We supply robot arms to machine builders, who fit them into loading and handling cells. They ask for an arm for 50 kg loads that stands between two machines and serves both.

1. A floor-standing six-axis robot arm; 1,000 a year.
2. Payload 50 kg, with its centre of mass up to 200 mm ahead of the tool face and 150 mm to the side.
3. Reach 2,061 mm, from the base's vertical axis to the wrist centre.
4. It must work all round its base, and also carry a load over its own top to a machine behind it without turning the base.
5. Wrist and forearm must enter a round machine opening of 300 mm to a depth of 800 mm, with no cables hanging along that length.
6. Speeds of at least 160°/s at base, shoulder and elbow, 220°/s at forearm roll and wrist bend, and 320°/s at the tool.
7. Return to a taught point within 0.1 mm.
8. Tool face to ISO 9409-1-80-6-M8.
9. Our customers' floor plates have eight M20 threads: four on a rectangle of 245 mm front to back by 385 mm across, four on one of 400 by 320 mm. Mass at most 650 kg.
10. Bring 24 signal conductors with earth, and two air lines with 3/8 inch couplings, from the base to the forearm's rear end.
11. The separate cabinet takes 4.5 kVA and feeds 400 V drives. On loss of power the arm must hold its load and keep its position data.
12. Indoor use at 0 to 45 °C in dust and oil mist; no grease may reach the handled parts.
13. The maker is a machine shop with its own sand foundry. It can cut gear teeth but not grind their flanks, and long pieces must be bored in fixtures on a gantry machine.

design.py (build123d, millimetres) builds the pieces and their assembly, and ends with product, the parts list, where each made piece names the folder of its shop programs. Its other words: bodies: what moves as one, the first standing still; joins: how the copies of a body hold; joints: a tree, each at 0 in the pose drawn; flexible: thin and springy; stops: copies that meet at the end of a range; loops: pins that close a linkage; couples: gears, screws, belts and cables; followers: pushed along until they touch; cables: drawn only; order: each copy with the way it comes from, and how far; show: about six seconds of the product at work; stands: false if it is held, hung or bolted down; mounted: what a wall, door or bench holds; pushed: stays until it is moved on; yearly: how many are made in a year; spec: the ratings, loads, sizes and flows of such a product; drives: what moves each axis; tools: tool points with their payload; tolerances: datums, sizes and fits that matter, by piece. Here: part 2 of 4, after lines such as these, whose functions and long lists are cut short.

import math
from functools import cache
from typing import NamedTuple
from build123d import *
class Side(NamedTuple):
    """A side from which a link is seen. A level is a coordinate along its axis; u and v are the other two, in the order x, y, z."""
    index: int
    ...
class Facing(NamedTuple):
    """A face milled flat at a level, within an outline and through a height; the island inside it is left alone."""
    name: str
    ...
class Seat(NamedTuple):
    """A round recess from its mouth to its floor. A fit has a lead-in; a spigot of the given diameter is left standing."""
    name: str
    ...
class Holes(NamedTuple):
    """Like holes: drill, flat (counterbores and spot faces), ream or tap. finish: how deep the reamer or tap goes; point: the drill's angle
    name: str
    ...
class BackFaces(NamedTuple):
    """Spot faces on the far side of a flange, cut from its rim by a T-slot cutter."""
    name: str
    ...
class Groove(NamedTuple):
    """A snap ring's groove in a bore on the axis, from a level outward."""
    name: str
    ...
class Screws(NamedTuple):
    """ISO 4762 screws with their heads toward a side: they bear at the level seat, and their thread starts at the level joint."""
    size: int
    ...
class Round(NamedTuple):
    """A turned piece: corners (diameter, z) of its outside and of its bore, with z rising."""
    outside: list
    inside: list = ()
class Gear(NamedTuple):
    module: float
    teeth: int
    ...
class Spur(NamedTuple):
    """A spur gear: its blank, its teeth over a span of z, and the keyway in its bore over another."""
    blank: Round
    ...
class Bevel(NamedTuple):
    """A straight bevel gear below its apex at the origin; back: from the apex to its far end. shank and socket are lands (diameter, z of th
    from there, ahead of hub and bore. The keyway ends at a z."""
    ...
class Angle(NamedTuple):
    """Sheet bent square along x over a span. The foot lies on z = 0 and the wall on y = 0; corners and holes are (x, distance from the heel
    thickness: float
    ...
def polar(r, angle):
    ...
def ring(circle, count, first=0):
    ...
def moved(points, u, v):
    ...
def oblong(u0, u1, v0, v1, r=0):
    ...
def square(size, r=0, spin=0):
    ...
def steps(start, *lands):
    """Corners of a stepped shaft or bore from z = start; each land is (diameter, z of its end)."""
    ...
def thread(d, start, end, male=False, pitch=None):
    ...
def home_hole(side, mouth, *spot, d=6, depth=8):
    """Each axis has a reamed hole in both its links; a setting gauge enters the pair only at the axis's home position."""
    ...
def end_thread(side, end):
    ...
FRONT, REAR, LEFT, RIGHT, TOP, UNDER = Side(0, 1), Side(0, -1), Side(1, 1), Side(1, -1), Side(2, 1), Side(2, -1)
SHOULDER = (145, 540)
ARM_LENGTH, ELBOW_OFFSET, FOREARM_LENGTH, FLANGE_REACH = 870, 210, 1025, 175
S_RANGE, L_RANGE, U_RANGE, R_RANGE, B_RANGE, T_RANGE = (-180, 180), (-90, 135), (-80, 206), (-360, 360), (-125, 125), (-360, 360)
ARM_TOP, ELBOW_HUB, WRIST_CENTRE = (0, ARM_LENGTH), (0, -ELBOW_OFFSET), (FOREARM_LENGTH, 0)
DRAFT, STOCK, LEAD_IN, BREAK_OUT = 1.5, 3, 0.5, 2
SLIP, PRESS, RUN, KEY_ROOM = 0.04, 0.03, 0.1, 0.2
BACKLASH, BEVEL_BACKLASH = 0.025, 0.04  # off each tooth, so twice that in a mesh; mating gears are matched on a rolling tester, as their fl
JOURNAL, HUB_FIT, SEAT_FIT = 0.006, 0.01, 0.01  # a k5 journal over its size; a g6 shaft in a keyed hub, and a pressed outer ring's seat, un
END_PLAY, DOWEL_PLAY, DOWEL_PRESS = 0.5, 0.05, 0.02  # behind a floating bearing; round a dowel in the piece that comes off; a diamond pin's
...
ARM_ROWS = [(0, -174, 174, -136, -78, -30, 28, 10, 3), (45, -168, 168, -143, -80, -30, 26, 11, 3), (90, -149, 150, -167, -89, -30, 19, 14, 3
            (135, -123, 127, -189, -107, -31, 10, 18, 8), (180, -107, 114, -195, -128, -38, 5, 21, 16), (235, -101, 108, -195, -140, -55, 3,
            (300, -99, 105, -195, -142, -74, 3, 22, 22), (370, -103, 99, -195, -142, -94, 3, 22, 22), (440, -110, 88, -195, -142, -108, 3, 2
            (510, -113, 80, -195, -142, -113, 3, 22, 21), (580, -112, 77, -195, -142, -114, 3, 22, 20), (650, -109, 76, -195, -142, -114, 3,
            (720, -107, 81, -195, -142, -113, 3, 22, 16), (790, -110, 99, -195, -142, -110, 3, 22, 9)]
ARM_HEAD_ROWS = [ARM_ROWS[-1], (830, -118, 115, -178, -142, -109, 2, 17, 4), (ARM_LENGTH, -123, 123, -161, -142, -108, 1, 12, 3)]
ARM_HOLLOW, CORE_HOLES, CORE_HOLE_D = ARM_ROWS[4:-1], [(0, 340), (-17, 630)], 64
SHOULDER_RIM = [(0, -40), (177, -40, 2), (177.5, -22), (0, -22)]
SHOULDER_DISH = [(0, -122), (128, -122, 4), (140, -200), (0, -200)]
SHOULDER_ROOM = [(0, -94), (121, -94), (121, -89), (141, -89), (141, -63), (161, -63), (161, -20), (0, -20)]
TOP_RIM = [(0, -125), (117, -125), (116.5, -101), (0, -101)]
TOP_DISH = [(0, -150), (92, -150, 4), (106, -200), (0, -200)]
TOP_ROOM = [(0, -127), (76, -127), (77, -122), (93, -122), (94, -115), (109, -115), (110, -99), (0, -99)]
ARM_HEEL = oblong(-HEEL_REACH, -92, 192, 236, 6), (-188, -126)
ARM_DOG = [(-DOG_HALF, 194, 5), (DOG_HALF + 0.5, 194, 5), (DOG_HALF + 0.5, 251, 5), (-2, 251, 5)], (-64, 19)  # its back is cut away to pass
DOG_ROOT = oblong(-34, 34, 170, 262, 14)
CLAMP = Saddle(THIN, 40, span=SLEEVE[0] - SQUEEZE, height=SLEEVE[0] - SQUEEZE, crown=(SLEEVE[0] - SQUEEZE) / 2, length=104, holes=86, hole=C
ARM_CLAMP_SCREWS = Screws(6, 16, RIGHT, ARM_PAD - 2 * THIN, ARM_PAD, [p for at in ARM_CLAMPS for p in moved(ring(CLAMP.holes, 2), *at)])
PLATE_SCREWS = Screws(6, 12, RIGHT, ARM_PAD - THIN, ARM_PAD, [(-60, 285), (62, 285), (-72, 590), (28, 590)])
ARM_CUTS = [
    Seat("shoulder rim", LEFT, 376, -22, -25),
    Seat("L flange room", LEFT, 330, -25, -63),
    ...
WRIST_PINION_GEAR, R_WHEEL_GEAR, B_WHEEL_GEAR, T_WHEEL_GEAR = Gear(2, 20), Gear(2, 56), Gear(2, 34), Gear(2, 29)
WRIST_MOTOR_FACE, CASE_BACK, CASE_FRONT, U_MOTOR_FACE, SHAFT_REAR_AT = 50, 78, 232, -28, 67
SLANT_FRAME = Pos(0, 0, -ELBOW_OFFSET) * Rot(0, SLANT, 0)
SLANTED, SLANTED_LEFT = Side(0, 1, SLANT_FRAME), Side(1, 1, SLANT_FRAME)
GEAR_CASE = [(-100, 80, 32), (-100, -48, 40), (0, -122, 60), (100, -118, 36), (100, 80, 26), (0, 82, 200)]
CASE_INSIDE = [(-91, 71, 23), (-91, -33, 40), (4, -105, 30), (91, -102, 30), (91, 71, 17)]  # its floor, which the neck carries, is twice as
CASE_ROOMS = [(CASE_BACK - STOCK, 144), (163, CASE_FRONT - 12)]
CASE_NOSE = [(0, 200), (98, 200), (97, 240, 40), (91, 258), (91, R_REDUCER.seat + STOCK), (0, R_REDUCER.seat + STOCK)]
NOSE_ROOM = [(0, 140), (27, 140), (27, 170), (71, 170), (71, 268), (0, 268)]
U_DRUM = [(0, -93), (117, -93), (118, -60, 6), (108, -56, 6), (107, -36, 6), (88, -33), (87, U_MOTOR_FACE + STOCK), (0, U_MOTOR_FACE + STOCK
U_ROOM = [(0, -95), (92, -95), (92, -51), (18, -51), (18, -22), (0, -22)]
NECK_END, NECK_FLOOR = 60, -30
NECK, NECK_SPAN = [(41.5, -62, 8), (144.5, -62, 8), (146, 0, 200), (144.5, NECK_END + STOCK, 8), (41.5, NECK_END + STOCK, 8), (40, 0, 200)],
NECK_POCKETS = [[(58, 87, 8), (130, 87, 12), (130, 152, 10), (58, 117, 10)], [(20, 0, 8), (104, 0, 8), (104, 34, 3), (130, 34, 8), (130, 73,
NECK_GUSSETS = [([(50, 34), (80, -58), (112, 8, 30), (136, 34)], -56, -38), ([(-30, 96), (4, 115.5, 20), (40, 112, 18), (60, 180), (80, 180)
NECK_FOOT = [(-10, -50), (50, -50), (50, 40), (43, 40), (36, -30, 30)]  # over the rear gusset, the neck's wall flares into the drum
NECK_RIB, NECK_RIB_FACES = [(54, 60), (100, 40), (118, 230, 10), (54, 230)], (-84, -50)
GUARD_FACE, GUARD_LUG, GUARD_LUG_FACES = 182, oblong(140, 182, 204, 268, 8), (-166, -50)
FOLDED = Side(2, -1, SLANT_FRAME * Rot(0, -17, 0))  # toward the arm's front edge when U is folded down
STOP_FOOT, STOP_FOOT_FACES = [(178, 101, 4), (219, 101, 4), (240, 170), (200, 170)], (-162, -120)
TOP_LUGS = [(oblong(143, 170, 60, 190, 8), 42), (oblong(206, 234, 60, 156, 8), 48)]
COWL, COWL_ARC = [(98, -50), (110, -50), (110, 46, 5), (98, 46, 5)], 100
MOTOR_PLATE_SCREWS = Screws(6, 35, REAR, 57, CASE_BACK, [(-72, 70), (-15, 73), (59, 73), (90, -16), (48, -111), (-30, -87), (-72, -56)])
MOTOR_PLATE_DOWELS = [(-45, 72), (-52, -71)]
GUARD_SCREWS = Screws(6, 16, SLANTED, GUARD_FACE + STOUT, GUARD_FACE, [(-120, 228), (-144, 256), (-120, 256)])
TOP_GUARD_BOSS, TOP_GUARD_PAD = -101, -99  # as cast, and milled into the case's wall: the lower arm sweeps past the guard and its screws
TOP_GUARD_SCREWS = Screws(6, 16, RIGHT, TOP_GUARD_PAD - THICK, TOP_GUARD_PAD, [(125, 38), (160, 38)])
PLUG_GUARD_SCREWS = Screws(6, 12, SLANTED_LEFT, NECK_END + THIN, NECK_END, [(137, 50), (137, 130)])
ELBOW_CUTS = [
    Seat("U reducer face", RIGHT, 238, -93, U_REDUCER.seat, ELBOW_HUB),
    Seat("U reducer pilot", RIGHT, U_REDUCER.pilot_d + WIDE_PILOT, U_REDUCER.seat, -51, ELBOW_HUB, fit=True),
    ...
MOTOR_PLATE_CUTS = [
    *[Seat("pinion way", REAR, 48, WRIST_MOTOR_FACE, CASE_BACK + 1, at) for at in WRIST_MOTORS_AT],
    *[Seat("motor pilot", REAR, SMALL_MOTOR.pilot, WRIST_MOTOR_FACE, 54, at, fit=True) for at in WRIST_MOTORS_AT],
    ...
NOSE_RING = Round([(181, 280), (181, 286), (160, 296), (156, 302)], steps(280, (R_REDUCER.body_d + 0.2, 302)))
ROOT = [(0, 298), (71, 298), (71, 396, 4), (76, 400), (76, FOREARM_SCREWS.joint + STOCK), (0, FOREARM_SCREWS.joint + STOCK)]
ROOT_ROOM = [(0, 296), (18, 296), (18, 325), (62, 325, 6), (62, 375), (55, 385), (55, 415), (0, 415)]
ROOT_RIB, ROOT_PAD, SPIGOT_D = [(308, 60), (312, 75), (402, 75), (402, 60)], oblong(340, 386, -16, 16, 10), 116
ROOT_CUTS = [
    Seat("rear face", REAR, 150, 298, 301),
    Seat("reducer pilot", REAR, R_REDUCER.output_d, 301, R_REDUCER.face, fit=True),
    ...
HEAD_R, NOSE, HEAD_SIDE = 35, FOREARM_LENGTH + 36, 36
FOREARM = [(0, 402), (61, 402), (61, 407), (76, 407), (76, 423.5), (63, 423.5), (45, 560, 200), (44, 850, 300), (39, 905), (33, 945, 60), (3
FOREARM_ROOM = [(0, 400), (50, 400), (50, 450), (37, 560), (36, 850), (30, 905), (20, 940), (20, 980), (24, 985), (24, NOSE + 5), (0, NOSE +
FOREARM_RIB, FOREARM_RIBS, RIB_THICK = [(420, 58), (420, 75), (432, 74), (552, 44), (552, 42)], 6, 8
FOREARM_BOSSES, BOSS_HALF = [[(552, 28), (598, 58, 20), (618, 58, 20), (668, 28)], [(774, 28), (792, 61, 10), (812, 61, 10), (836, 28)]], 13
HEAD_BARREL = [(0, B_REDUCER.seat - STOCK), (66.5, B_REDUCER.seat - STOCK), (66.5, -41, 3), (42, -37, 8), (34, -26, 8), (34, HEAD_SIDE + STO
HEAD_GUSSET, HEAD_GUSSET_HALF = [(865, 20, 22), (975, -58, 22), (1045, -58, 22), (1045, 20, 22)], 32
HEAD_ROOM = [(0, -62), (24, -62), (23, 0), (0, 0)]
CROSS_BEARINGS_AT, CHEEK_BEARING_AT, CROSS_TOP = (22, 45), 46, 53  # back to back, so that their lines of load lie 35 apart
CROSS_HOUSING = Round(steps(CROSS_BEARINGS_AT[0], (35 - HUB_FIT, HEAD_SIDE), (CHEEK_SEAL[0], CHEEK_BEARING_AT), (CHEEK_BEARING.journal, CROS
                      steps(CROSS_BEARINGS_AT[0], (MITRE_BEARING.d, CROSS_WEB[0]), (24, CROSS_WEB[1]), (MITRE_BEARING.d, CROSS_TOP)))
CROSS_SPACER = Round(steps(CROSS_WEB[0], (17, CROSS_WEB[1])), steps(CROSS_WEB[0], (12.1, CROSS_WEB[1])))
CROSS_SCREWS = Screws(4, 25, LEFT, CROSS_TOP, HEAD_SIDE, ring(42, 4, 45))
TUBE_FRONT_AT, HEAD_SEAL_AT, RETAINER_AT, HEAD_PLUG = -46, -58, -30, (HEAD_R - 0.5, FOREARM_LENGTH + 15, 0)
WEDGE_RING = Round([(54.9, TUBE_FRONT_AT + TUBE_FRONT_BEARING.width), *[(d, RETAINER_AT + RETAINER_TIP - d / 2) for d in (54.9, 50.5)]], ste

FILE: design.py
FOREARM_CUTS = [
    Seat("spigot end", REAR, 126, 402, 405),
    Seat("flange face", REAR, 170, 402, FOREARM_SCREWS.joint, spigot=SPIGOT_D - SLIP),
    FOREARM_SCREWS.clear("flange holes", from_back=True), FOREARM_DOWEL.loose(),
    BackFaces("screw seats", REAR, 32, FOREARM_SCREWS.seat, 4, ring(160, 12, 15)),
    Seat("nose face", FRONT, 73, NOSE + STOCK, NOSE),
    Seat("nose bore", FRONT, TUBE_FRONT_BEARING.d, NOSE, FOREARM_LENGTH + TUBE_FRONT_AT - SHIM, fit=True),
    Seat("seal seat", FRONT, HEAD_SEAL[1], FOREARM_LENGTH + TUBE_FRONT_AT - SHIM, FOREARM_LENGTH + HEAD_SEAL_AT, fit=True),
    Seat("B reducer face", RIGHT, 140, B_REDUCER.seat - STOCK, B_REDUCER.seat, WRIST_CENTRE),
    Seat("B reducer pilot", RIGHT, B_REDUCER.pilot_d, B_REDUCER.seat, -43, WRIST_CENTRE, fit=True),
    Seat("bevel wheel way", RIGHT, 57, -43, -10, WRIST_CENTRE),
    B_CASE_SCREWS.about(*WRIST_CENTRE).tapped("B case threads"), B_CASE_DOWEL.tight(*WRIST_CENTRE),
    Seat("cross housing face", LEFT, 76, HEAD_SIDE + STOCK, HEAD_SIDE, WRIST_CENTRE),
    Seat("cross housing bore", LEFT, 35, HEAD_SIDE, 15, WRIST_CENTRE, fit=True),
    CROSS_SCREWS.about(*WRIST_CENTRE).tapped("cross housing threads", through=14),
    *[Holes("retainer thread", side, "tap", TUBE_RETAINER[0], side.sign * HEAD_R, 12, [(FOREARM_LENGTH + RETAINER_AT, 0)], 10) for side in (TOP, UNDER)],
    home_hole(TOP, 34, FOREARM_LENGTH, 28),
    *[Holes("thread for a user's cable guide", TOP, "tap", 6, top, 15, [((near + far) / 2, 0)], 12) for _, (near, top, _), (far, *_), _ in FOREARM_BOSSES],
    Holes("grease inlet", TOP, "tap", WRIST_PLUG[0], HEAD_PLUG[0], 12, [HEAD_PLUG[1:]], 10),
]

# Wrist: x toward the flange, y along the B axis
INCLINE, CROSS_APEX, INCLINED_BEARINGS_AT, BOSS_END = 37, 101, (48, 95), 104
SNAP_RING_AT = INCLINED_BEARINGS_AT[1] + WRIST_BEARING.width
FLANGE_APEX, APEX_SPAN = CROSS_APEX / math.tan(math.radians(INCLINE)), CROSS_APEX / math.sin(math.radians(INCLINE))
INCLINED = Side(0, 1, Pos(0, CROSS_APEX, 0) * Rot(0, 0, -INCLINE))
COVER_R, SIDE_FACE, FORK, COVER_SPIGOT = 90, 54, (-58, 38), 140
WRIST_BARREL = [(0, 52), (58, 52), (67, 100, 30), (67, T_REDUCER.seat + STOCK), (0, T_REDUCER.seat + STOCK)]
NEAR_CHEEK = [(COVER_SCREWS.joint + 3, 92, 30), (FORK[0], 113, 44), (-30, 117, 59)]  # level, and the corner that the round cheek runs out to
FAR_CHEEK, FAR_CHEEK_R = (113, 43), 45
HEAD_SWEEP = [(0, FORK[0]), (70, FORK[0]), (70, -36, 6), (54, -28, 8), (54, 24, 8), (39, FORK[1]), (0, FORK[1])]
NECK_SWEEP = [(0, 0), (37, 0), (36, 80), (42, 120), (47, 175), (0, 175)]
WRIST_ROOM = [(34, 60), (34, 53.5), (64.5, 29), (64.5, -26, 6), (128, -26), (128, 28), (106, 28), (106, 60)]
SCREW_POCKET = [(0, 59.5), (8, 59.5, 2), (12, 66), (0, 66)]
WRIST_ROOM_PLAN = [(30, -19), (62, -19), (70, -26), (130, -26), (130, 26), (70, 26), (62, 19), (30, 19)]
FORK_GUSSET = oblong(24, 70, -25, 25), (21, FORK[1] + 1)  # the wall under the inclined shaft
WRIST_MARK = oblong(102, 121, -9, 9, 5), (60, 76)
SIDE_SCREWS = Screws(4, 12, LEFT, SIDE_FACE + 6, SIDE_FACE, [(-39, 0), (-12, 38), (-12, -38), (55, 38), (55, -38), (98, 37), (98, -37)])
SIDE_DOWELS = [(20, 38), (80, -37)]
WRIST_CUTS = [
    Seat("cover face", RIGHT, 186, COVER_SCREWS.joint - STOCK, COVER_SCREWS.joint),
    Seat("cover pilot", RIGHT, COVER_SPIGOT, COVER_SCREWS.joint, FORK[0] + 1, fit=True),
    COVER_SCREWS.tapped("cover threads", through=15), COVER_DOWEL.tight(),
    Facing("side cover face", LEFT, SIDE_FACE, oblong(-52, 113, -62, 62)),
    Seat("cheek bearing seat", LEFT, CHEEK_BEARING.d, SIDE_FACE, CHEEK_BEARING_AT - END_PLAY, fit=True),
    Seat("cheek seal seat", LEFT, CHEEK_SEAL[1], CHEEK_BEARING_AT - END_PLAY, FORK[1] - 1, fit=True),
    SIDE_SCREWS.tapped("side cover threads"),
    Holes("dowel holes", LEFT, "ream", SIDE_DOWEL[0], SIDE_FACE, 7, SIDE_DOWELS, 5.5),
    Seat("T reducer face", FRONT, 142, T_REDUCER.seat + STOCK, T_REDUCER.seat),
    Seat("T reducer pilot", FRONT, T_REDUCER.pilot_d, T_REDUCER.seat, 109, fit=True),
    T_CASE_SCREWS.tapped("T case threads", through=10), T_CASE_DOWEL.tight(),
    home_hole(TOP, FAR_CHEEK_R, 0, 46), home_hole(TOP, WRIST_MARK[1][1], 111, 0),  # the gauge for T picks up the tool's dowel hole
]
ROUND_COVER = [(0, -107), (55, -107, 2), (57, -102), (61, -102, 4), (COVER_R - 0.5, -82, 4), (COVER_R, -67), (64, -67), (63, -73), (55, -73), (54, -90), (47, -90), (46.5, -93), (0, -93)]
ROUND_COVER_CUTS = [
    Seat("spigot end", LEFT, 190, -67, -70),
    Seat("rim face", LEFT, 190, -70, COVER_SCREWS.joint, spigot=COVER_SPIGOT - SLIP),
    Seat("screw head room", LEFT, 134, -70, -76),
    Seat("case room", LEFT, 115, -76, -93),
    Seat("reducer pilot", LEFT, B_REDUCER.output_d, -93, B_REDUCER.face, fit=True),
    B_OUTPUT_SCREWS.sunk("output counterbores", -108), B_OUTPUT_SCREWS.clear("output holes"),
    COVER_SCREWS.sunk("rim counterbores", -96), COVER_SCREWS.clear("rim holes"),
    COVER_DOWEL.loose(), B_CARRIER_DOWEL.tight(),
    Holes("grease outlet", RIGHT, "tap", 10, -107, 21, [(0, 0)], 18),
]
HOOD_ROWS = [(SIDE_FACE + 4, -32, 111, 32, 24), (69, -31, 106, 31.5, 22), (79, -26, 92, 31, 22), (93, -6, 71, 28, 20), (106, 12, 56, 19, 16)]  # level, x from and to, half width, corner
HOOD_ROOM_ROWS = [(SIDE_FACE - 5, -27, 105, 26.5, 18), (65, -26, 100, 26.5, 18), (77, -20, 86, 26, 18), (91, 2, 66, 23, 16), (100, 17, 53, 14, 12)]
INCLINED_BOSS, WINDOW_AT = [(0, 46), (16, 46), (16, BOSS_END + 2), (0, BOSS_END + 2)], (34, 0)
HOOD_PLUG, HOOD_TOP = (-31, 10, 68), HOOD_ROWS[-1][0]
DRIVER_PORT = [(0, 3), (8, 3, 1), (10, 14, 1), (0, 14)]  # a key reaches the inclined shaft's upper screw through it
SIDE_COVER_CUTS = [
    Facing("joint face", RIGHT, SIDE_FACE, oblong(-56, 124, -56, 56), oblong(-15, 98, -19, 19)),
    SIDE_SCREWS.clear("screw holes", from_back=True),
    Holes("dowel holes", RIGHT, "ream", SIDE_DOWEL[0] + DOWEL_PLAY, SIDE_FACE, 11, SIDE_DOWELS, 9),
    Seat("boss face", INCLINED, 36, BOSS_END + 2, BOSS_END),
    Seat("bearing bore", INCLINED, WRIST_BEARING.d, BOSS_END, INCLINED_BEARINGS_AT[0], fit=True),
    Groove("snap ring groove", INCLINED, SNAP_RING[1], SNAP_RING_AT - GROOVE_ROOM, SNAP_RING[2] + GROOVE_ROOM),
    Holes("hub way", INCLINED, "flat", 21, INCLINED_BEARINGS_AT[0], 4, [(0, 0)]),
    Holes("screw seats", LEFT, "flat", 8, SIDE_SCREWS.seat + 3, 3, SIDE_SCREWS.spots),
    Seat("window", LEFT, WINDOW_CAP[0], HOOD_TOP, HOOD_TOP - 8, WINDOW_AT, fit=True),
    Holes("driver port", INCLINED.back, "tap", GREASE_PLUG[0], DRIVER_PORT[0][1], 19, [(0, 0)], 16),
    Holes("grease inlet", UNDER, "tap", WRIST_PLUG[0], HOOD_PLUG[0], 10, [HOOD_PLUG[1:]], 8),
]
TOOL_FLANGE = Round(steps(159, (110, 169), (100, FLANGE_REACH)), steps(159, (T_REDUCER.output_d, T_REDUCER.face), (50, FLANGE_REACH)))  # ISO 9409-1-80-6-M8
TOOL_FLANGE_CUTS = [
    FLANGE_SCREWS._replace(side=TOP).sunk("counterbores", FLANGE_REACH), FLANGE_SCREWS._replace(side=TOP).clear("screw holes"),
    Holes("tool threads", TOP, "tap", 8, FLANGE_REACH, 19, ring(80, 6), 16),
    Holes("tool dowel hole", TOP, "ream", 8, FLANGE_REACH, 17, [polar(40, 90)], 15),
    T_CARRIER_DOWEL._replace(side=UNDER).tight(),
]
NOSE_RING_CUTS = [R_CASE_SCREWS._replace(side=TOP).sunk("counterbores", 303), R_CASE_SCREWS._replace(side=TOP, joint=280).clear("screw holes")]
CROSS_HOUSING_CUTS = [CROSS_SCREWS._replace(side=TOP).clear("screw holes")]

# Motor pinions, measured from the motor's flange
S_PINION = Spur(Round(steps(-78, (S_PINION_GEAR.tip, -56), (54, -6)), steps(-78, (15, -68), (9, -55), (35, -6))), S_PINION_GEAR, (-78, -56), BIG_MOTOR.key, (-50, -6))
L_PINION = Spur(Round(steps(-146, (L_REDUCER.sun.tip, -129), (23, -90), (32, -67), (L_SEAL[0], -6)), steps(-146, (9, -55), (35, -6))), L_REDUCER.sun, (-146, -129), BIG_MOTOR.key, (-50, -6))
U_PINION = Spur(Round(steps(-100, (U_REDUCER.sun.tip, -86), (15, -66), (22, -48), (U_SEAL[0], -6)), steps(-100, (6.6, -40), (24, -6))), U_REDUCER.sun, (-100, -86), MID_MOTOR.key, (-35, -6))
R_PINION, B_PINION, T_PINION = [
    Spur(Round(steps(-end, (WRIST_PINION_GEAR.tip, 13 - end), (28, -6)), steps(-end, (10, -37), (5.5, -30), (16, -6))), WRIST_PINION_GEAR, (-end, 13 - end), SMALL_MOTOR.key, (-26, -6))
    for end in (87, 68, 46)]
S_PINION_SCREW, L_PINION_SCREW, U_PINION_SCREW, WRIST_PINION_SCREW = [
    Screws(motor.end_screw, length, UNDER, -seat, -motor.shaft, [(0, 0)]) for motor, length, seat in ((BIG_MOTOR, 30, 68), (BIG_MOTOR, 110, 146), (MID_MOTOR, 70, 100), (SMALL_MOTOR, 16, 37))]

# Centre gears, wheels and shafts, measured along their links
S_CENTRE = Spur(Round(steps(263, (CENTRE_BEARING.journal, 276), (96, 277), (S_REDUCER.sun.tip, 295), (CENTRE_KEY.d + 2 * PRESS, 320), (CENTRE_BEARING.journal, 333)), steps(263, (76, 333))), S_REDUCER.sun, (277, 295))
S_WHEEL = Spur(Round(steps(295, (S_WHEEL_GEAR.tip, 314), (124, 318)), steps(295, (96, 318))), S_WHEEL_GEAR, (295, 314), CENTRE_KEY, (295, 318))
TUBE_REAR_SEAT = TUBE_REAR_BEARING.d + SLIP  # the wheel is pressed on over it and closes it, and the bearing must still float
R_CENTRE = Spur(Round(steps(122, (R_REAR_BEARING.journal, 162), (50, 172), (42, 219), (R_REDUCER.sun.tip, 232), (38, 233), (R_FRONT_BEARING.journal, 240)),
                      steps(122, (TUBE_REAR_SEAT, 129 + 2 * END_PLAY), (31, 240))), R_REDUCER.sun, (219, 232))
R_WHEEL = Spur(Round(steps(124, (R_WHEEL_GEAR.tip, 137), (58, 149), (52, 150)), steps(124, (R_KEY.d - PRESS, 150))), R_WHEEL_GEAR, (124, 137), R_KEY, (124, 150))
# The wrist's wheels and bevel gears slide onto their keys, and a nut or an end screw draws each against a shoulder
B_WHEEL = Spur(Round(steps(105, (B_WHEEL_GEAR.tip, 118), (32, 122)), steps(105, (TUBE_KEY.d, 122))), B_WHEEL_GEAR, (105, 118), TUBE_KEY, (105, 122))
T_WHEEL = Spur(Round(steps(80, (20, 83), (T_WHEEL_GEAR.tip, 96)), steps(80, (T_KEY.d, 96))), T_WHEEL_GEAR, (83, 96), T_KEY, (80, 96))
TUBE_START, TUBE_SHAFT_BORE, TUBE_REAR_AT, MITRE_BACK, BEVEL_SEAT = 98, 16, 122, 33, 12 - HUB_FIT
STEADY_AT = 198  # with two supports at its rear and a preloaded pair in front, the inner shaft whirls at about 5000 rpm, and runs at 3500 at most
SHAFT_FRONT_AT = [-MITRE_BACK - SHIM - k * MITRE_BEARING.width for k in (2, 1)]
TUBE_END, SHAFT_END = FOREARM_LENGTH + SHAFT_FRONT_AT[0], FOREARM_LENGTH - 18
B_BEVEL_WHEEL = Bevel(Gear(2.5, 20), 45, face=8, back=40 - SHIM, hub=28, bore=12, key=SHAFT_KEY)
# A sleeve, pressed over the tube's end, which shuts the inner shaft's pair of bearings in
B_BEVEL_PINION = B_BEVEL_WHEEL._replace(back=74, hub=40, bore=23, key=SLEEVE_KEY, keyway=-54, socket=[(MITRE_BEARING.d, -MITRE_BACK - SHIM)], shank=[
    (TUBE_FRONT_BEARING.journal, TUBE_FRONT_AT - CIRCLIP[2]), (CIRCLIP[0], TUBE_FRONT_AT + GROOVE_ROOM), (TUBE_FRONT_BEARING.journal, TUBE_FRONT_AT + TUBE_FRONT_BEARING.width)])
MITRE_GEAR = Bevel(Gear(2.5, 12), 45, face=6, back=MITRE_BACK, hub=22, bore=CLEARANCE[4], key=SHAFT_KEY, keyway=-20.8, socket=[(12, -17)])
CROSS_SHAFT = Bevel(MITRE_GEAR.gear, 45, face=6, back=67.5, hub=18, bore=0, shank=[(BEVEL_SEAT, -CROSS_TOP), (MITRE_BEARING.journal, SHIM - CROSS_BEARINGS_AT[0])])
CROSS_BEVEL = Bevel(Gear(2.5, 16), (90 - INCLINE) / 2, face=7, back=INCLINED_BEARINGS_AT[0] - SHIM, hub=20, bore=12, key=SHAFT_KEY)
FLANGE_BEVEL = CROSS_BEVEL._replace(cone=INCLINE / 2, back=APEX_SPAN - SNAP_RING_AT - SHIM)
TUBE_SHAFT = Round(steps(TUBE_START, (TUBE_NUT[0], 109), (TUBE_KEY.d - HUB_FIT, TUBE_REAR_AT), (TUBE_REAR_BEARING.journal, 129), (ROOT_SEAL[0], TUBE_END - 25), (SLEEVE_KEY.d + PRESS, TUBE_END)),
                   steps(TUBE_START, (SHAFT_REAR_SEAL[1], TUBE_START + 4), (STEADY_BEARING.seat, STEADY_AT + STEADY_BEARING.width), (TUBE_SHAFT_BORE, TUBE_END - 4), (SHAFT_FRONT_SEAL[1], TUBE_END)))
INNER_SHAFT = Round(steps(SHAFT_REAR_AT, (SHAFT_REAR_BEARING.journal, 74), (SHAFT_NUT[0], 82.5), (T_KEY.d - HUB_FIT, 96), (BEVEL_SEAT, STEADY_AT + 2 * STEADY_BEARING.width),
                          (SHAFT_FRONT_SEAL[0], TUBE_END), (MITRE_BEARING.journal, TUBE_END + 2 * MITRE_BEARING.width), (BEVEL_SEAT, SHAFT_END)))
INCLINED_SHAFT = Round(steps(33.5, (BEVEL_SEAT, INCLINED_BEARINGS_AT[0]), (WRIST_BEARING.journal, 54), (15, INCLINED_BEARINGS_AT[1]), (WRIST_BEARING.journal, SNAP_RING_AT), (BEVEL_SEAT, 115)))
TUBE_THREAD = thread(TUBE_NUT[0], TOP.at(TUBE_START), TOP.at(106.5), male=True)
INNER_THREAD = thread(SHAFT_NUT[0], TOP.at(74), TOP.at(81.2), male=True, pitch=SHAFT_NUT_PITCH)
INNER_CUTS, CROSS_CUTS = [end_thread(TOP, SHAFT_END)], [end_thread(UNDER, -CROSS_SHAFT.back)]
INCLINED_CUTS = [end_thread(side, INCLINED_SHAFT.outside[k][1]) for side, k in ((UNDER, 0), (TOP, -1))]
BEVEL_SCREW, MITRE_SCREW = Screws(4, 12, TOP, END_WASHER[2], -END_PLAY, [(0, 0)]), Screws(4, 20, TOP, MITRE_GEAR.toe, SHAFT_END - FOREARM_LENGTH, [(0, 0)])
S_CENTRE_KEYS, R_CENTRE_KEYS = [(CENTRE_KEY, 307)], [(R_KEY, 140)]
TUBE_KEYS, INNER_KEYS = [(TUBE_KEY, 114), (SLEEVE_KEY, TUBE_END - 14)], [(T_KEY, 88.5), (SHAFT_KEY, SHAFT_END - 9)]
CROSS_KEYS, INCLINED_KEYS = [(SHAFT_KEY, -60.5)], [(SHAFT_KEY, 40.5), (SHAFT_KEY, 108)]
CENTRE_BEARINGS_AT, R_REAR_AT, R_FRONT_AT = (263, 320), 150, R_REDUCER.level(R_REDUCER.carrier)
TUBE_SEAL_AT, L_SEAL_AT, U_SEAL_AT = 346, 44, -36
T_SHOULDER = T_REDUCER.face - FLANGE_APEX - FLANGE_BEVEL.toe - SHIM
B_INPUT_END, T_INPUT_END = (56, 77.5), (T_SHOULDER, T_SHOULDER + 14)

# Harness brackets and guards; a hole is (x, distance, diameter), and is tapped where the diameter is a thread's
LOWER_PLATE_EDGE, UPPER_PLATE_EDGE, LOOP_EDGE, POST_EDGE, GUARD_EDGE, TOP_GUARD_EDGE, PLUG_GUARD_EDGE = -114, -132, -266, -2, -268, 165, 150
LOOP_CLAMP, POST_CLAMP, POST_TURN, GUARD_CLAMP, GUARD_TURN = (-160, -200), (-202, 480), 110, (114, 160), -32
TIE_SCREWS = [Screws(4, 6, RIGHT, 0, 0, spots) for spots in ([(-179, 47), (-153, 33), (-127, 33)], [(230, 43), (258, 43)], [(-89, 22)])]  # for a user's cable ties
LOOP_TIES, GUARD_TIES, PLUG_GUARD_TIES = [[(*spot, screws.size) for spot in screws.spots] for screws in TIE_SCREWS]
LOWER_PLATE = Angle(THIN, (240, 275), [(275, 8), (310, 8, 4), (310, 196, 6), (112, 200, 6), (112, 8, 6), (240, 8)], [(275, 26, 4), (240, 26, 4)],
                    [(z, x - LOWER_PLATE_EDGE, CLEARANCE[6]) for x, z in ARM_CLAMP_SCREWS.spots[:2] + PLATE_SCREWS.spots[:2]])
UPPER_PLATE = Angle(THIN, (452, 545), [(545, 14), (662, 14, 6), (662, 180, 6), (452, 180, 6)], [(545, 34, 6), (452, 34, 6)],
                    [(z, x - UPPER_PLATE_EDGE, CLEARANCE[6]) for x, z in ARM_CLAMP_SCREWS.spots[2:] + PLATE_SCREWS.spots[2:]])
LOOP_BRACKET = Angle(STOUT, (-200, -120), [(-120, 44), (-94, 70, 8), (-94, 138, 8), (-135, 138, 8), (-200, 116, 8)], [(-120, 40, 8), (-140, 88, 10), (-226, 48, 12), (-226, 22, 10), (-200, 20)],
                     [(x, y - LOOP_EDGE, CLEARANCE[8]) for x, y in BRACKET_SCREWS.spots[:2]] + [(x, y - LOOP_EDGE, 6) for x, y in moved(ring(CLAMP.holes, 2, 90), *LOOP_CLAMP)], LOOP_TIES)
POST = Angle(STOUT, (144, 196), [(196, 54, 6), (144, 54, 6)], [(196, 45, 20), (224, 90, 20), (224, 204, 10), (168, 204, 10), (168, 100, 20), (144, 60, 20)],
             [(-x, POST_EDGE - y, CLEARANCE[8]) for x, y in BRACKET_SCREWS.spots[2:]], [(-x, z - BRACKET_SEAT, 6) for x, z in moved(ring(CLAMP.holes, 2, POST_TURN), *POST_CLAMP)])
ELBOW_GUARD = Angle(STOUT, (125, 294), [(322, 72, 10), (322, 154, 8), (280, 154), (278, 168, 4), (212, 168, 4), (208, 32, 6), (125, 32, 4)],
                    [(290, 63, 6), (228, 65, 6), (222, 100, 10), (188, 122, 10), (158, 116, 10), (122, 70, 10)],
                    [(v, y - GUARD_EDGE, CLEARANCE[6]) for y, v in GUARD_SCREWS.spots + [(-192, 308), (-162, 308)]],
                    [(v, GUARD_SCREWS.seat - u, 6) for u, v in moved(ring(CLAMP.holes, 2, GUARD_TURN), *GUARD_CLAMP)] + GUARD_TIES)
RELIEF_SEAT, RELIEF_REACH = MAIN_SOCKET_AT[1] + CLAMP.crown, 105
RELIEF_BRACKET = Angle(STOUT, (-30, 30), [(30, 50, 10), (54, 74, 10), (54, 128, 6), (-54, 128, 6), (-54, 74, 10), (-30, 50, 10)], [(30, 44, 4), (-30, 44, 4)],
                       [(x, RELIEF_REACH, 6) for x, _ in ring(CLAMP.holes, 2)], [(y, z - RELIEF_SEAT, 6) for y, z in RELIEF_SCREWS.spots])
TOP_FITTINGS = [(132, 34, USER_THREAD), (170, 34, AIR_THREAD), (202, 34, AIR_THREAD)]
TOP_GUARD = Angle(THICK, (108, 222), [(222, 16), (278, 34, 6), (270, 62, 6), (232, 40, 6), (168, 40, 6), (174, 136, 6), (112, 136, 6)], [(222, 54, 4), (108, 54, 4)],
                  [(x, TOP_GUARD_EDGE - z, CLEARANCE[6]) for x, z in TOP_GUARD_SCREWS.spots], TOP_FITTINGS)
PLUG_GUARD = Angle(THIN, (-150, -22), [(-22, 24, 4), (-150, 24, 4)], [(-22, 66, 6), (-125, 66, 10), (-150, 45, 10)], [(-v, PLUG_GUARD_EDGE - u, CLEARANCE[6]) for u, v in PLUG_GUARD_SCREWS.spots], PLUG_GUARD_TIES)


# ---------------------------------------------------------------- sketches and features

def rounded(corners):
    """A face through corners (point, radius)."""
    ends = []
    for (before, _), (point, r), (after, _) in zip(corners[-1:] + corners, corners, corners[1:] + corners):
        a, b = (before - point).normalized(), (after - point).normalized()
        half = math.radians(a.get_angle(b)) / 2
        ends.append((point + a * (r / math.tan(half)), point + (a + b).normalized() * (r / math.sin(half) - r), point + b * (r / math.tan(half))) if r else (point,))
    edges = []
    for here, following in zip(ends, ends[1:] + ends):
        edges += [Edge.make_three_point_arc(*here)] if len(here) == 3 else []
        edges += [Edge.make_line(here[-1], following[0])] if here[-1] != following[0] else []
    return Face(Wire(edges))


def outline(points, side=TOP, level=0):
    """A sketch through corners (u, v) or (u, v, radius), looking toward its side."""
    corners = [(side.at(level, *p[:2]), sum(p[2:])) for p in points]
    face = rounded(corners)
    return face if face.normal_at().dot(side.way) > 0 else rounded(corners[::-1])


def disc(d, side=TOP, level=0, at=(0, 0)):
    return Face(Wire.make_circle(d / 2, side.plane(level, *at)))


def teardrop(r, corner, level):
    """A circle about the y axis that runs out to a corner (x, z) and to its mirror image."""
    touch = math.degrees(math.atan2(corner[1], corner[0]) + math.acos(r / math.hypot(*corner)))
    a, b, c, d, e = [LEFT.at(level, *p) for p in (polar(r, -touch), (-r, 0), polar(r, touch), corner, (corner[0], -corner[1]))]
    return Face(Wire([Edge.make_three_point_arc(a, b, c), Edge.make_line(c, d), Edge.make_line(d, e), Edge.make_line(e, a)]))


def inset(points, wall):
    """The corners of an anticlockwise outline, moved in by a wall."""
    inner = []
    for before, point, after in zip(points[-1:] + points, points, points[1:] + points):
        a, b = [(Vector(q[:2]) - Vector(p[:2])).normalized().rotate(Axis.Z, 90) for p, q in ((before, point), (point, after))]
        corner = Vector(point[:2]) + (a + b) * (wall / (1 + a.dot(b)))
        inner.append((corner.X, corner.Y, *(max(r - wall, 2) for r in point[2:])))
    return inner


def spin(profile, side=TOP, at=(0, 0), mode=Mode.ADD):
    """Revolves corners (r, level) or (r, level, radius) about a side's axis."""
    revolve(rounded([(side.at(p[1], at[0] - p[0], at[1]), sum(p[2:])) for p in profile]), side.axis(*at), mode=mode)


def prism(points, side, start, end, mode=Mode.ADD, taper=0):
    """Extrudes an outline from one level to another."""
    side = side if (end - start) * side.sign > 0 else side.back
    extrude(outline(points, side, start), abs(end - start), taper=taper, mode=mode)


def rod(d, side, start, end, spots=((0, 0),), mode=Mode.ADD, taper=0):
    side = side if (end - start) * side.sign > 0 else side.back
    extrude([disc(d, side, start, spot) for spot in spots], abs(end - start), taper=taper, mode=mode)


def block(points, side, parting, *ends, edge=0, taper=DRAFT):
    """A cast block: its outline at the parting, drafted toward each end, where its edge is rounded."""
    with BuildPart() as body:
        for end in ends:
            prism(points, side, parting, end, taper=taper)
            if edge:
                fillet(edges_at(body, side, end), edge)
    return body.part


def edges_at(body, side, level):
    return [e for e in body.edges() if all(abs((e @ t - side.at(level)).dot(side.way)) < 0.2 for t in (0, 0.4, 1))]


def blend(body, radius):
    """Rounds the corner that the last feature made with the body."""
    fillet(body.edges(Select.NEW), radius)


def hole_profile(holes):
    """Corners (r, depth) of one hole."""
    r = holes.d / 2
    drilled = {"tap": round(holes.d - PITCH.get(holes.d, 0), 1), "ream": round(holes.d) - 0.2}.get(holes.kind, holes.d) / 2
    point = 0 if holes.kind == "flat" else drilled / math.tan(math.radians(holes.point / 2))
    finished = [(r, holes.finish), (drilled, holes.finish)][:1 + (holes.finish < holes.depth)] if holes.finish else []
    return [(0, -1), (r, -1), *finished, (drilled, holes.depth), (0, holes.depth + point)]


def chips(cut):
    """What one face, seat or set of holes takes away."""
    side = cut.side
    with BuildPart(mode=Mode.PRIVATE) as waste:
        if isinstance(cut, Facing):
            face = outline(cut.outline, side, cut.level)
            extrude(face.cut(outline(cut.island, side, cut.level)) if cut.island else face, cut.height, dir=side.way)
        elif isinstance(cut, Seat):
            r, over, inner = cut.d / 2, cut.mouth + side.sign * (STOCK + 1), cut.spigot / 2
            lead = [(r, cut.mouth - side.sign * LEAD_IN), (r + LEAD_IN, cut.mouth), (r, cut.mouth)] if cut.fit else []
            spin([(inner, cut.floor), (r, cut.floor), *lead, (r, over), (inner, over)], side, cut.at)
        elif isinstance(cut, Groove):
            rod(cut.d, side, cut.level, cut.level + side.sign * cut.width)
        elif isinstance(cut, BackFaces):
            rod(cut.d, side, cut.level, cut.level - side.sign * cut.width, cut.spots)
        else:
            spin([(r, -depth) for r, depth in hole_profile(cut)])
    return [side.place(cut.mouth, *spot) * waste.solid() for spot in cut.spots] if isinstance(cut, Holes) else waste.solids()


def machine(cuts):
    """Takes faces, seats and holes out of the part that is being built."""
    if cuts:
        add([solid for cut in cuts for solid in chips(cut)], mode=Mode.SUBTRACT)


def contour(corners, outward, stock=None):
    """Points (r, z) along a turned outside (outward = 1) or bore (-1), with its square edges and mouths chamfered. stock: what stays on each ground diameter."""
    points, ends = [], [(corners[0][0] - outward * 9, corners[0][1]), *corners, (corners[-1][0] - outward * 9, corners[-1][1])]
    for before, (d, z), after in zip(ends, ends[1:], ends[2:]):
        extra = (stock or {}).get(d, 0)
        r, edge = d / 2 + outward * extra, d / 2 - outward * LEAD_IN
        if outward < 0 and corners[0][1] < z < corners[-1][1]:
            points.append((r, z))
        elif before[1] == z and after[0] == d and outward * (d - before[0]) > 5 * LEAD_IN:
            points += [(edge, z), (r, z + LEAD_IN + extra)]
        elif after[1] == z and before[0] == d and outward * (d - after[0]) > 5 * LEAD_IN:
            points += [(r, z - LEAD_IN - extra), (edge, z)]
        else:
            points.append((r, z))
    return points


def turn(blank):
    outside = contour(blank.outside, 1)
    inside = contour(blank.inside, -1) if blank.inside else [(0, outside[0][1]), (0, outside[-1][1])]
    spin(outside + inside[::-1])


def half_tooth(module, teeth, r, backlash):
    """Half the angle of a 20 degree involute tooth at the radius r, in degrees."""
    pressure, pitch = math.radians(20), module * teeth / 2
    roll = math.acos(min(pitch * math.cos(pressure) / r, 1))
    return math.degrees((math.pi * module / 2 - backlash) / (2 * pitch) + math.tan(pressure) - pressure - math.tan(roll) + roll)


def flank(module, teeth, dedendum=1.25, backlash=BACKLASH):
    """Points (x, y) up one flank of a tooth gap that lies on +x, from the root to beyond the tip."""
    pitch = module * teeth / 2
    root, over = pitch - dedendum * module, pitch + 1.15 * module
    start = max(pitch * math.cos(math.radians(20)), root)
    radii = [root] * (start > root) + [start + (over - start) * (k / 5) ** 1.5 for k in range(6)]
    return [polar(r, 180 / teeth - half_tooth(module, teeth, r, backlash)) for r in radii]

def gap_sketch(left, right, beyond, root=None):
    edges = [Edge.make_line(right[0], left[0]) if root is None else Edge.make_three_point_arc(right[0], root, left[0]), Edge.make_line(left[-1], beyond), Edge.make_line(beyond, right[-1])]
    for points in (left, right):
        edges += [Edge.make_spline(points[-6:])] + [Edge.make_line(*points[:2])] * (len(points) > 6)
    return Face(Wire(edges))


def cut_teeth(gear, start, end):
    """Involute teeth, one of them on +x."""
    left, right = [[Vector(x, way * y, start) for x, y in flank(*gear)] for way in (1, -1)]
    gap = gap_sketch(left, right, Vector(gear.tip / 2 + gear.module, 0, start))
    extrude([gap.rotate(Axis.Z, (k + 0.5) * 360 / gear.teeth) for k in range(gear.teeth)], end - start, dir=(0, 0, 1), mode=Mode.SUBTRACT)


def cut_keyway(key, start, end):
    prism(oblong(0, key.top + KEY_ROOM, -key.width / 2, key.width / 2), TOP, start, end, Mode.SUBTRACT)


def key_sketch(key, z):
    with BuildSketch(FRONT.plane(key.d / 2 - key.depth, 0, z, 90), mode=Mode.PRIVATE) as sketch:
        SlotOverall(key.length, key.width)
    return sketch.sketch


def cut_keyseats(keys):
    for key, z in keys:
        extrude(key_sketch(key, z), key.height, mode=Mode.SUBTRACT)


def spur_gear(spur, keys=()):
    with BuildPart() as gear:
        turn(spur.blank)
        cut_teeth(spur.gear, *spur.span)
        if spur.key:
            cut_keyway(spur.key, *spur.keyway)
        cut_keyseats(keys)
    return gear.part


def bevel_blank(bevel):
    root, tip = bevel.point(-1.4 * bevel.gear.module), bevel.point(bevel.gear.module)
    head = [(2 * root.X, root.Z), (2 * tip.X, tip.Z), (2 * tip.X * bevel.toe / tip.Z, bevel.toe)]
    return Round(steps(-bevel.back, *bevel.shank, (bevel.hub, root.Z)) + head, steps(-bevel.back, *bevel.socket, (bevel.bore, bevel.toe)) if bevel.bore else ())


def bevel_flank(bevel):
    """One flank of the gap on +x at the heel, from the equivalent spur gear of the back cone."""
    module, teeth = bevel.gear.module, bevel.gear.teeth / math.cos(math.radians(bevel.cone))
    return [bevel.point(x - module * teeth / 2, y) for x, y in flank(module, teeth, dedendum=1, backlash=BEVEL_BACKLASH)]


def bevel_gear(bevel, keys=(), cuts=()):
    left = bevel_flank(bevel)
    right, beyond, root = [Vector(p.X, -p.Y, p.Z) for p in left], bevel.point(2 * bevel.gear.module), bevel.point(-1.25 * bevel.gear.module)
    with BuildPart() as gap:
        loft([gap_sketch([p * k for p in left], [p * k for p in right], beyond * k, root * k) for k in (0.45, 1.1)], ruled=True)
    with BuildPart() as gear:
        turn(bevel_blank(bevel))
        with PolarLocations(0, bevel.gear.teeth, 180 / bevel.gear.teeth):
            add(gap.part, mode=Mode.SUBTRACT)
        if bevel.key:
            cut_keyway(bevel.key, -bevel.back, bevel.keyway)
        cut_keyseats(keys)
        machine(cuts)
    return gear.part


def turned_piece(blank, keys=(), cuts=()):
    with BuildPart() as piece:
        turn(blank)
        cut_keyseats(keys)
        machine(cuts)
    return piece.part


def machined(casting, cuts):
    with BuildPart() as piece:
        add(casting)
        machine(cuts)
    return piece.part


def bent_angle(angle):
    t, (x0, x1) = angle.thickness, angle.span
    heel = HEEL * t
    with BuildPart() as sheet:
        revolve(outline(oblong(x0, x1, 0, t), LEFT, heel), Axis((0, heel, heel), (-1, 0, 0)), 90)
        for side, corners, holes in ((TOP, angle.foot, angle.foot_holes), (LEFT, angle.wall, angle.wall_holes)):
            prism([(x0, heel), (x1, heel), *corners], side, 0, t)
            for x, distance, d in holes:
                rod(d, side, 0, t, [(x, distance)], Mode.SUBTRACT)
    return sheet.part


def bent_saddle(saddle):
    t, half, end, top, crown = saddle.thickness, saddle.span / 2, saddle.length / 2, saddle.height, saddle.crown
    under, over = [(end, 0), (half, 0, 2 * t), (half, top, crown)], [(half + t, top + t, crown + t), (half + t, t, t), (end, t)]
    mirrored = [(-p[0], *p[1:]) for p in (over + under)[::-1]]
    with BuildPart() as strap:
        prism(over + under + mirrored, LEFT, -saddle.width / 2, saddle.width / 2)
        rod(saddle.hole, TOP, 0, t, ring(saddle.holes, 2), Mode.SUBTRACT)
    return strap.part


# ---------------------------------------------------------------- castings

@cache
def base_skin():
    quarter = FOOT_CORNER + [(-x, y, r) for x, y, r in FOOT_CORNER[::-1]]
    foot = quarter + [(-x, -y, r) for x, y, r in quarter]
    with BuildPart() as base:
        spin(DRUM)
        add(block(oblong(BOX_FRONT - 30, -100, 6 - BOX_HALF, BOX_HALF - 6, 14), TOP, FOOT_PARTING, BOX_STEP, edge=6, taper=1))
        blend(base, 4)
        with PolarLocations(0, 4, 45):
            add(block(oblong(150, RIB_REACH, -RIB_HALF, RIB_HALF, 12), TOP, FOOT_PARTING, RIB_TOP, edge=6))
        blend(base, 6)
        add(block(foot, TOP, FOOT_PARTING, FOOT_TOP, edge=6))
        blend(base, 5)
        add(block(oblong(PANEL_FACE - 6, BOX_FRONT + 4, -BOX_HALF, BOX_HALF, 10), TOP, FOOT_PARTING, BOX_TOP, edge=4, taper=1))
        for ear in LEVER_EARS:
            add(block(ear, TOP, BOX_TOP, LEVER_SEAT + LEVER_THICK, edge=2, taper=3))
        add(block(foot, TOP, FOOT_PARTING, -STOCK))
    return base.part


@cache
def base_casting():
    with BuildPart() as base:
        add(base_skin())
        spin(DRUM_ROOM, mode=Mode.SUBTRACT)
        prism(BOX_ROOM, LEFT, BOX_WALL + 6 - BOX_HALF, BOX_HALF - BOX_WALL - 6, Mode.SUBTRACT)
    return base.part


def make_base():
    return machined(base_casting(), BASE_CUTS)


@cache
def turret_skin():
    with BuildPart() as cheek:
        add(block(CHEEK_WEB, LEFT, 0, *WEB_FACES, edge=3))
        spin(CHEEK_DRUM, LEFT, SHOULDER)
        add(block(LIFTING_LUG, LEFT, *LUG_FACES, edge=3))
        blend(cheek, 4)
    with BuildPart() as turret:
        spin(TURRET_DISC)
        add(block(DECK_SIDE + [(-x, -y, r) for x, y, r in DECK_SIDE], TOP, *DECK_LEVELS, edge=4))
        blend(turret, 3)
        add(Rot(0, 0, RIM_LUG_ANGLE) * block(RIM_LUG[0], TOP, *RIM_LUG[1], edge=5))
        add(cheek.part)
        blend(turret, 4)
        revolve(outline(TURRET_SLOPE, LEFT).rotate(Axis.Z, -SLOPE_ARC / 2), Axis.Z, SLOPE_ARC)
        add(block(POST_LUG, LEFT, 0, -62, 20, edge=4))
        prism(BUTTRESS, FRONT, BUTTRESS_AT - BUTTRESS_HALF, BUTTRESS_AT + BUTTRESS_HALF)
        loft([outline(moved(square(size, r, S_MOTOR_ANGLE), *S_MOTOR_AT), TOP, z) for z, size, r in MOTOR_HOUSING], ruled=True)
        add(block(STOP_DOG[0], TOP, DECK_LEVELS[0], *STOP_DOG[1]))
        add(block(STOP_LUG, Side(1, 1, L_FRONT_STOP[0].frame), 0, *STOP_LUG_FACES, edge=2, taper=0))
        side, seat, spot = L_REAR_STOP
        spin([(0, seat), (L_BUFFER.d / 2, seat), (L_BUFFER.d / 2 + 3, seat - PEDESTAL), (0, seat - PEDESTAL)], side, spot)
    return turret.part


@cache
def turret_casting():
    with BuildPart() as turret:
        add(turret_skin())
        spin(GEAR_ROOM, mode=Mode.SUBTRACT)
        spin(PINION_ROOM, TOP, S_MOTOR_AT, Mode.SUBTRACT)
        spin(CHEEK_ROOM, LEFT, SHOULDER, Mode.SUBTRACT)
    return turret.part


def make_turret():
    return machined(turret_casting(), TURRET_CUTS)


def arm_corners(rear, front, outer, widest, inner, drawn_in, outer_r, inner_r):
    draft = (inner - widest) * math.tan(math.radians(DRAFT))
    return [(rear + drawn_in, outer, outer_r), (front - drawn_in, outer, outer_r), (front, widest, ARM_CROWN),
            (front - draft, inner, inner_r), (rear + draft, inner, inner_r), (rear, widest, ARM_CROWN)]


def arm_sections(rows, wall=0):
    return [outline(inset(arm_corners(*row), wall), TOP, z) for z, *row in rows]


@cache
def lower_arm_skin():
    with BuildPart() as arm:
        loft(arm_sections(ARM_ROWS))
        loft(arm_sections(ARM_HEAD_ROWS))
        for (z, *row), side in ((ARM_ROWS[0], LEFT), (ARM_HEAD_ROWS[-1], RIGHT)):
            front = arm_corners(*row)[1:4]
            revolve(outline([(0, front[0][1]), *front, (0, front[-1][1])], TOP, z), side.axis(0, z), 180)
        spin(SHOULDER_RIM, LEFT)
        spin(TOP_RIM, LEFT, ARM_TOP)
        spin(SHOULDER_DISH, LEFT, mode=Mode.SUBTRACT)
        spin(TOP_DISH, LEFT, ARM_TOP, Mode.SUBTRACT)
        spin(SHOULDER_ROOM, LEFT, mode=Mode.SUBTRACT)
        spin(TOP_ROOM, LEFT, ARM_TOP, Mode.SUBTRACT)
        add(block(ARM_HEEL[0], LEFT, ARM_PARTING, *ARM_HEEL[1], edge=3))
        rod(22, RIGHT, ARM_PAD + 8, ARM_PAD - 2, ARM_CLAMP_SCREWS.spots + PLATE_SCREWS.spots, taper=5)
        add(block(ARM_DOG[0], LEFT, *ARM_DOG[1], edge=2))
    return arm.part


@cache
def lower_arm_hollow():
    with BuildPart() as room:
        loft(arm_sections(ARM_HOLLOW, ARM_WALL))
        prism(DOG_ROOT, LEFT, -84, 0, Mode.SUBTRACT)
        rod(CORE_HOLE_D, LEFT, -150, -50, CORE_HOLES)
    return room.part


@cache
def lower_arm_casting():
    with BuildPart() as arm:
        add(lower_arm_skin())
        add(lower_arm_hollow(), mode=Mode.SUBTRACT)
    return arm.part


def make_lower_arm():
    return machined(lower_arm_casting(), ARM_CUTS)


def neck_foot():
    with BuildPart() as foot:
        prism(NECK_FOOT, Side(2, 1, SLANT_FRAME), *NECK_SPAN)
        prism(NECK_GUSSETS[1][0], SLANTED_LEFT, -NECK_END, NECK_END, Mode.INTERSECT)
    return foot.part


@cache
def elbow_housing_skin():
    with BuildPart() as housing:
        prism(GEAR_CASE, FRONT, CASE_BACK - STOCK, CASE_FRONT)
        fillet(edges_at(housing, FRONT, CASE_FRONT), 20)
        spin(CASE_NOSE, FRONT)
        blend(housing, 4)
        for lug, half in TOP_LUGS[::-1]:
            add(block(lug, LEFT, 0, -half, half, edge=5))
        blend(housing, 6)
        prism(NECK, Side(2, 1, SLANT_FRAME), *NECK_SPAN)
        blend(housing, 6)
        add(block(NECK_RIB, SLANTED_LEFT, *NECK_RIB_FACES[::-1], edge=6))
        blend(housing, 5)
        add(neck_foot())
        for pocket in NECK_POCKETS:
            add(block(pocket, SLANTED_LEFT, NECK_END + 2 * STOCK, NECK_FLOOR, edge=6, taper=1), mode=Mode.SUBTRACT)
        spin(U_DRUM, LEFT, ELBOW_HUB)
        revolve(outline(COWL, TOP, ELBOW_HUB[1]), LEFT.axis(*ELBOW_HUB), COWL_ARC)
        for corners, *faces in NECK_GUSSETS:
            prism(corners, SLANTED_LEFT, *faces)
        add(block(GUARD_LUG, SLANTED_LEFT, *GUARD_LUG_FACES[::-1], edge=3, taper=0))
        prism(STOP_FOOT, Side(1, 1, FOLDED.frame), *STOP_FOOT_FACES)
        add(block(oblong(111, 174, 26, 50, 8), RIGHT, -95, TOP_GUARD_BOSS, taper=5))
    return housing.part


@cache
def elbow_housing_rooms():
    with BuildPart() as rooms:
        prism(CASE_INSIDE, FRONT, *CASE_ROOMS[1])
        fillet(edges_at(rooms, FRONT, CASE_ROOMS[1][1]), 10)
        spin(NOSE_ROOM, FRONT)
        prism(CASE_INSIDE, FRONT, *CASE_ROOMS[0])
        rod(18, FRONT, CASE_ROOMS[0][0], CASE_BACK + 24, MOTOR_PLATE_SCREWS.spots + MOTOR_PLATE_DOWELS, Mode.SUBTRACT)
        rod(20, LEFT, -95, -76, TOP_GUARD_SCREWS.spots, Mode.SUBTRACT, taper=3)
    return rooms.part


@cache
def elbow_housing_casting():
    with BuildPart() as housing:
        add(elbow_housing_skin())
        add(elbow_housing_rooms(), mode=Mode.SUBTRACT)
        spin(U_ROOM, LEFT, ELBOW_HUB, Mode.SUBTRACT)
    return housing.part


def make_elbow_housing():
    return machined(elbow_housing_casting(), ELBOW_CUTS)


@cache
def forearm_root_skin():
    with BuildPart() as root:
        spin(ROOT, FRONT)
        for turned in (Rot(0, 0, 0), Rot(180, 0, 0)):
            add(turned * block(ROOT_RIB, TOP, 0, -5, 5))
            add(turned * block(ROOT_PAD, TOP, 64, 79, edge=4, taper=15))
            blend(root, 4)
    return root.part


@cache
def forearm_root_casting():
    with BuildPart() as root:
        add(forearm_root_skin())
        spin(ROOT_ROOM, FRONT, mode=Mode.SUBTRACT)
    return root.part


def make_forearm_root():
    return machined(forearm_root_casting(), ROOT_CUTS)


@cache
def forearm_skin():
    with BuildPart() as forearm:
        spin(FOREARM, FRONT)
        for k in range(FOREARM_RIBS):
            prism(FOREARM_RIB, Side(2, 1, Rot(360 * k / FOREARM_RIBS, 0, 0)), -RIB_THICK / 2, RIB_THICK / 2)
        for boss in FOREARM_BOSSES:
            add(block(boss, LEFT, 0, -BOSS_HALF, BOSS_HALF, edge=4))
            blend(forearm, 4)
        spin(HEAD_BARREL, LEFT, WRIST_CENTRE)
        add(block(HEAD_GUSSET, TOP, 0, -HEAD_GUSSET_HALF, HEAD_GUSSET_HALF, edge=20))
        blend(forearm, 5)
    return forearm.part


@cache
def forearm_casting():
    with BuildPart() as forearm:
        add(forearm_skin())
        spin(FOREARM_ROOM, FRONT, mode=Mode.SUBTRACT)
        spin(HEAD_ROOM, LEFT, WRIST_CENTRE, Mode.SUBTRACT)
    return forearm.part


def make_forearm():
    return machined(forearm_casting(), FOREARM_CUTS)


@cache
def wrist_body_room():
    with BuildPart() as room:
        prism(WRIST_ROOM, TOP, -30, 30)
        prism(WRIST_ROOM_PLAN, LEFT, -30, 60, Mode.INTERSECT)
        spin(SCREW_POCKET, FRONT)
        rod(T_REDUCER.pilot_d - 2 * STOCK, FRONT, 112, 130)
    return room.part


@cache
def wrist_body_skin():
    limit = 180 - B_RANGE[1]
    mouth = [(45, 0), moved([polar(200, limit)], 45, 0)[0], (-120, 170), (-120, -170), moved([polar(200, -limit)], 45, 0)[0]]
    with BuildPart() as body:
        spin(WRIST_BARREL, FRONT)
        prism(oblong(0, FAR_CHEEK[0], -70, 70), LEFT, SIDE_FACE + STOCK, 80, Mode.SUBTRACT)
        loft([teardrop(COVER_R - 1, corner, y) for y, *corner in NEAR_CHEEK], ruled=True)
        rod(2 * COVER_R, RIGHT, FORK[0], COVER_SCREWS.joint - STOCK)
        extrude(teardrop(FAR_CHEEK_R, FAR_CHEEK, 20), SIDE_FACE + STOCK - 20, dir=LEFT.way)
        add(block(WRIST_MARK[0], TOP, *WRIST_MARK[1], edge=3, taper=5))
        prism(mouth, LEFT, *FORK, Mode.SUBTRACT)
        prism(FORK_GUSSET[0], LEFT, *FORK_GUSSET[1])
        for way in (1, -1):
            spin(NECK_SWEEP, Side(0, 1, Rot(0, way * limit, 0)), mode=Mode.SUBTRACT)
    return body.part


@cache
def wrist_body_fork():
    with BuildPart() as room:
        spin(HEAD_SWEEP, LEFT)
        rod(COVER_SPIGOT - 2 * STOCK, RIGHT, FORK[0], -90)
        rod(CHEEK_SEAL[1] - 2 * STOCK, LEFT, 30, 80)
    return room.part


@cache
def wrist_body_casting():
    with BuildPart() as body:
        add(wrist_body_skin())
        add([wrist_body_fork(), wrist_body_room()], mode=Mode.SUBTRACT)
    return body.part


def make_wrist_body():
    return machined(wrist_body_casting(), WRIST_CUTS)


@cache
def round_cover_casting():
    with BuildPart() as cover:
        spin(ROUND_COVER, LEFT)
    return cover.part


def make_round_cover():
    return machined(round_cover_casting(), ROUND_COVER_CUTS)


def hood(rows):
    return [outline(oblong(x0, x1, -half, half, r), LEFT, y) for y, x0, x1, half, r in rows]


@cache
def side_cover_skin():
    with BuildPart() as cover:
        loft([teardrop(FAR_CHEEK_R - less, (FAR_CHEEK[0] - 0.5 - less, FAR_CHEEK[1] - less), y) for y, less in ((SIDE_FACE - STOCK, 0), (SIDE_FACE + 7, 0.5))])
        loft(hood(HOOD_ROWS))
    return cover.part


@cache
def side_cover_casting():
    with BuildPart() as room:
        loft(hood(HOOD_ROOM_ROWS))
        prism(oblong(0, 40, -8, 8), INCLINED, 52, 98, Mode.SUBTRACT)
    with BuildPart() as cover:
        add(side_cover_skin())
        add(room.part, mode=Mode.SUBTRACT)
        spin(INCLINED_BOSS, INCLINED)
        spin(DRIVER_PORT, INCLINED)
    return cover.part


def make_side_cover():
    return machined(side_cover_casting(), SIDE_COVER_CUTS)


# ---------------------------------------------------------------- pieces cut from bar and plate

def make_motor_plate():
    with BuildPart() as plate:
        prism(GEAR_CASE, FRONT, WRIST_MOTOR_FACE, CASE_BACK)
        machine(MOTOR_PLATE_CUTS)
    return plate.part


def make_stop_lever():
    with BuildPart() as lever:
        with BuildSketch():
            Circle(LEVER_EYE / 2)
            SlotCenterPoint((LEVER_LENGTH / 2, 0), (LEVER_LENGTH - LEVER_HALF, 0), 2 * LEVER_HALF)
            Circle(PIVOT_D / 2, mode=Mode.SUBTRACT)
        extrude(amount=LEVER_THICK)
    return lever.part


def make_cable_tube():
    return turned_piece(CABLE_TUBE)


def make_stop_pivot():
    return turned_piece(PIVOT)


def make_wedge_ring():
    return turned_piece(WEDGE_RING)


def make_cross_spacer():
    return turned_piece(CROSS_SPACER)


def make_nose_ring():
    return turned_piece(NOSE_RING, cuts=NOSE_RING_CUTS)


def make_cross_housing():
    return turned_piece(CROSS_HOUSING, cuts=CROSS_HOUSING_CUTS)


def make_tool_flange():
    return turned_piece(TOOL_FLANGE, cuts=TOOL_FLANGE_CUTS)


def make_tube_shaft():
    return turned_piece(TUBE_SHAFT, TUBE_KEYS)


def make_inner_shaft():
    return turned_piece(INNER_SHAFT, INNER_KEYS, INNER_CUTS)


def make_cross_shaft():
    return bevel_gear(CROSS_SHAFT, CROSS_KEYS, CROSS_CUTS)


def make_inclined_shaft():
    return turned_piece(INCLINED_SHAFT, INCLINED_KEYS, INCLINED_CUTS)


def make_s_pinion():
    return spur_gear(S_PINION)


def make_l_pinion():
    return spur_gear(L_PINION)


def make_u_pinion():
    return spur_gear(U_PINION)


def make_r_pinion():
    return spur_gear(R_PINION)


def make_b_pinion():
    return spur_gear(B_PINION)


def make_t_pinion():
    return spur_gear(T_PINION)


def make_s_centre_gear():
    return spur_gear(S_CENTRE, S_CENTRE_KEYS)


def make_r_centre_gear():
    return spur_gear(R_CENTRE, R_CENTRE_KEYS)


def make_s_gear_wheel():
    return spur_gear(S_WHEEL)


def make_r_gear_wheel():
    return spur_gear(R_WHEEL)


def make_b_gear_wheel():
    return spur_gear(B_WHEEL)


def make_t_gear_wheel():
    return spur_gear(T_WHEEL)

def make_b_bevel_pinion():
    return bevel_gear(B_BEVEL_PINION)


def make_b_bevel_wheel():
    return bevel_gear(B_BEVEL_WHEEL)


def make_mitre_gear():
    return bevel_gear(MITRE_GEAR)


def make_cross_bevel():
    return bevel_gear(CROSS_BEVEL)


def make_flange_bevel():
    return bevel_gear(FLANGE_BEVEL)


# ---------------------------------------------------------------- sheet, rubber and board

def make_lower_plate():
    return bent_angle(LOWER_PLATE)


def make_upper_plate():
    return bent_angle(UPPER_PLATE)
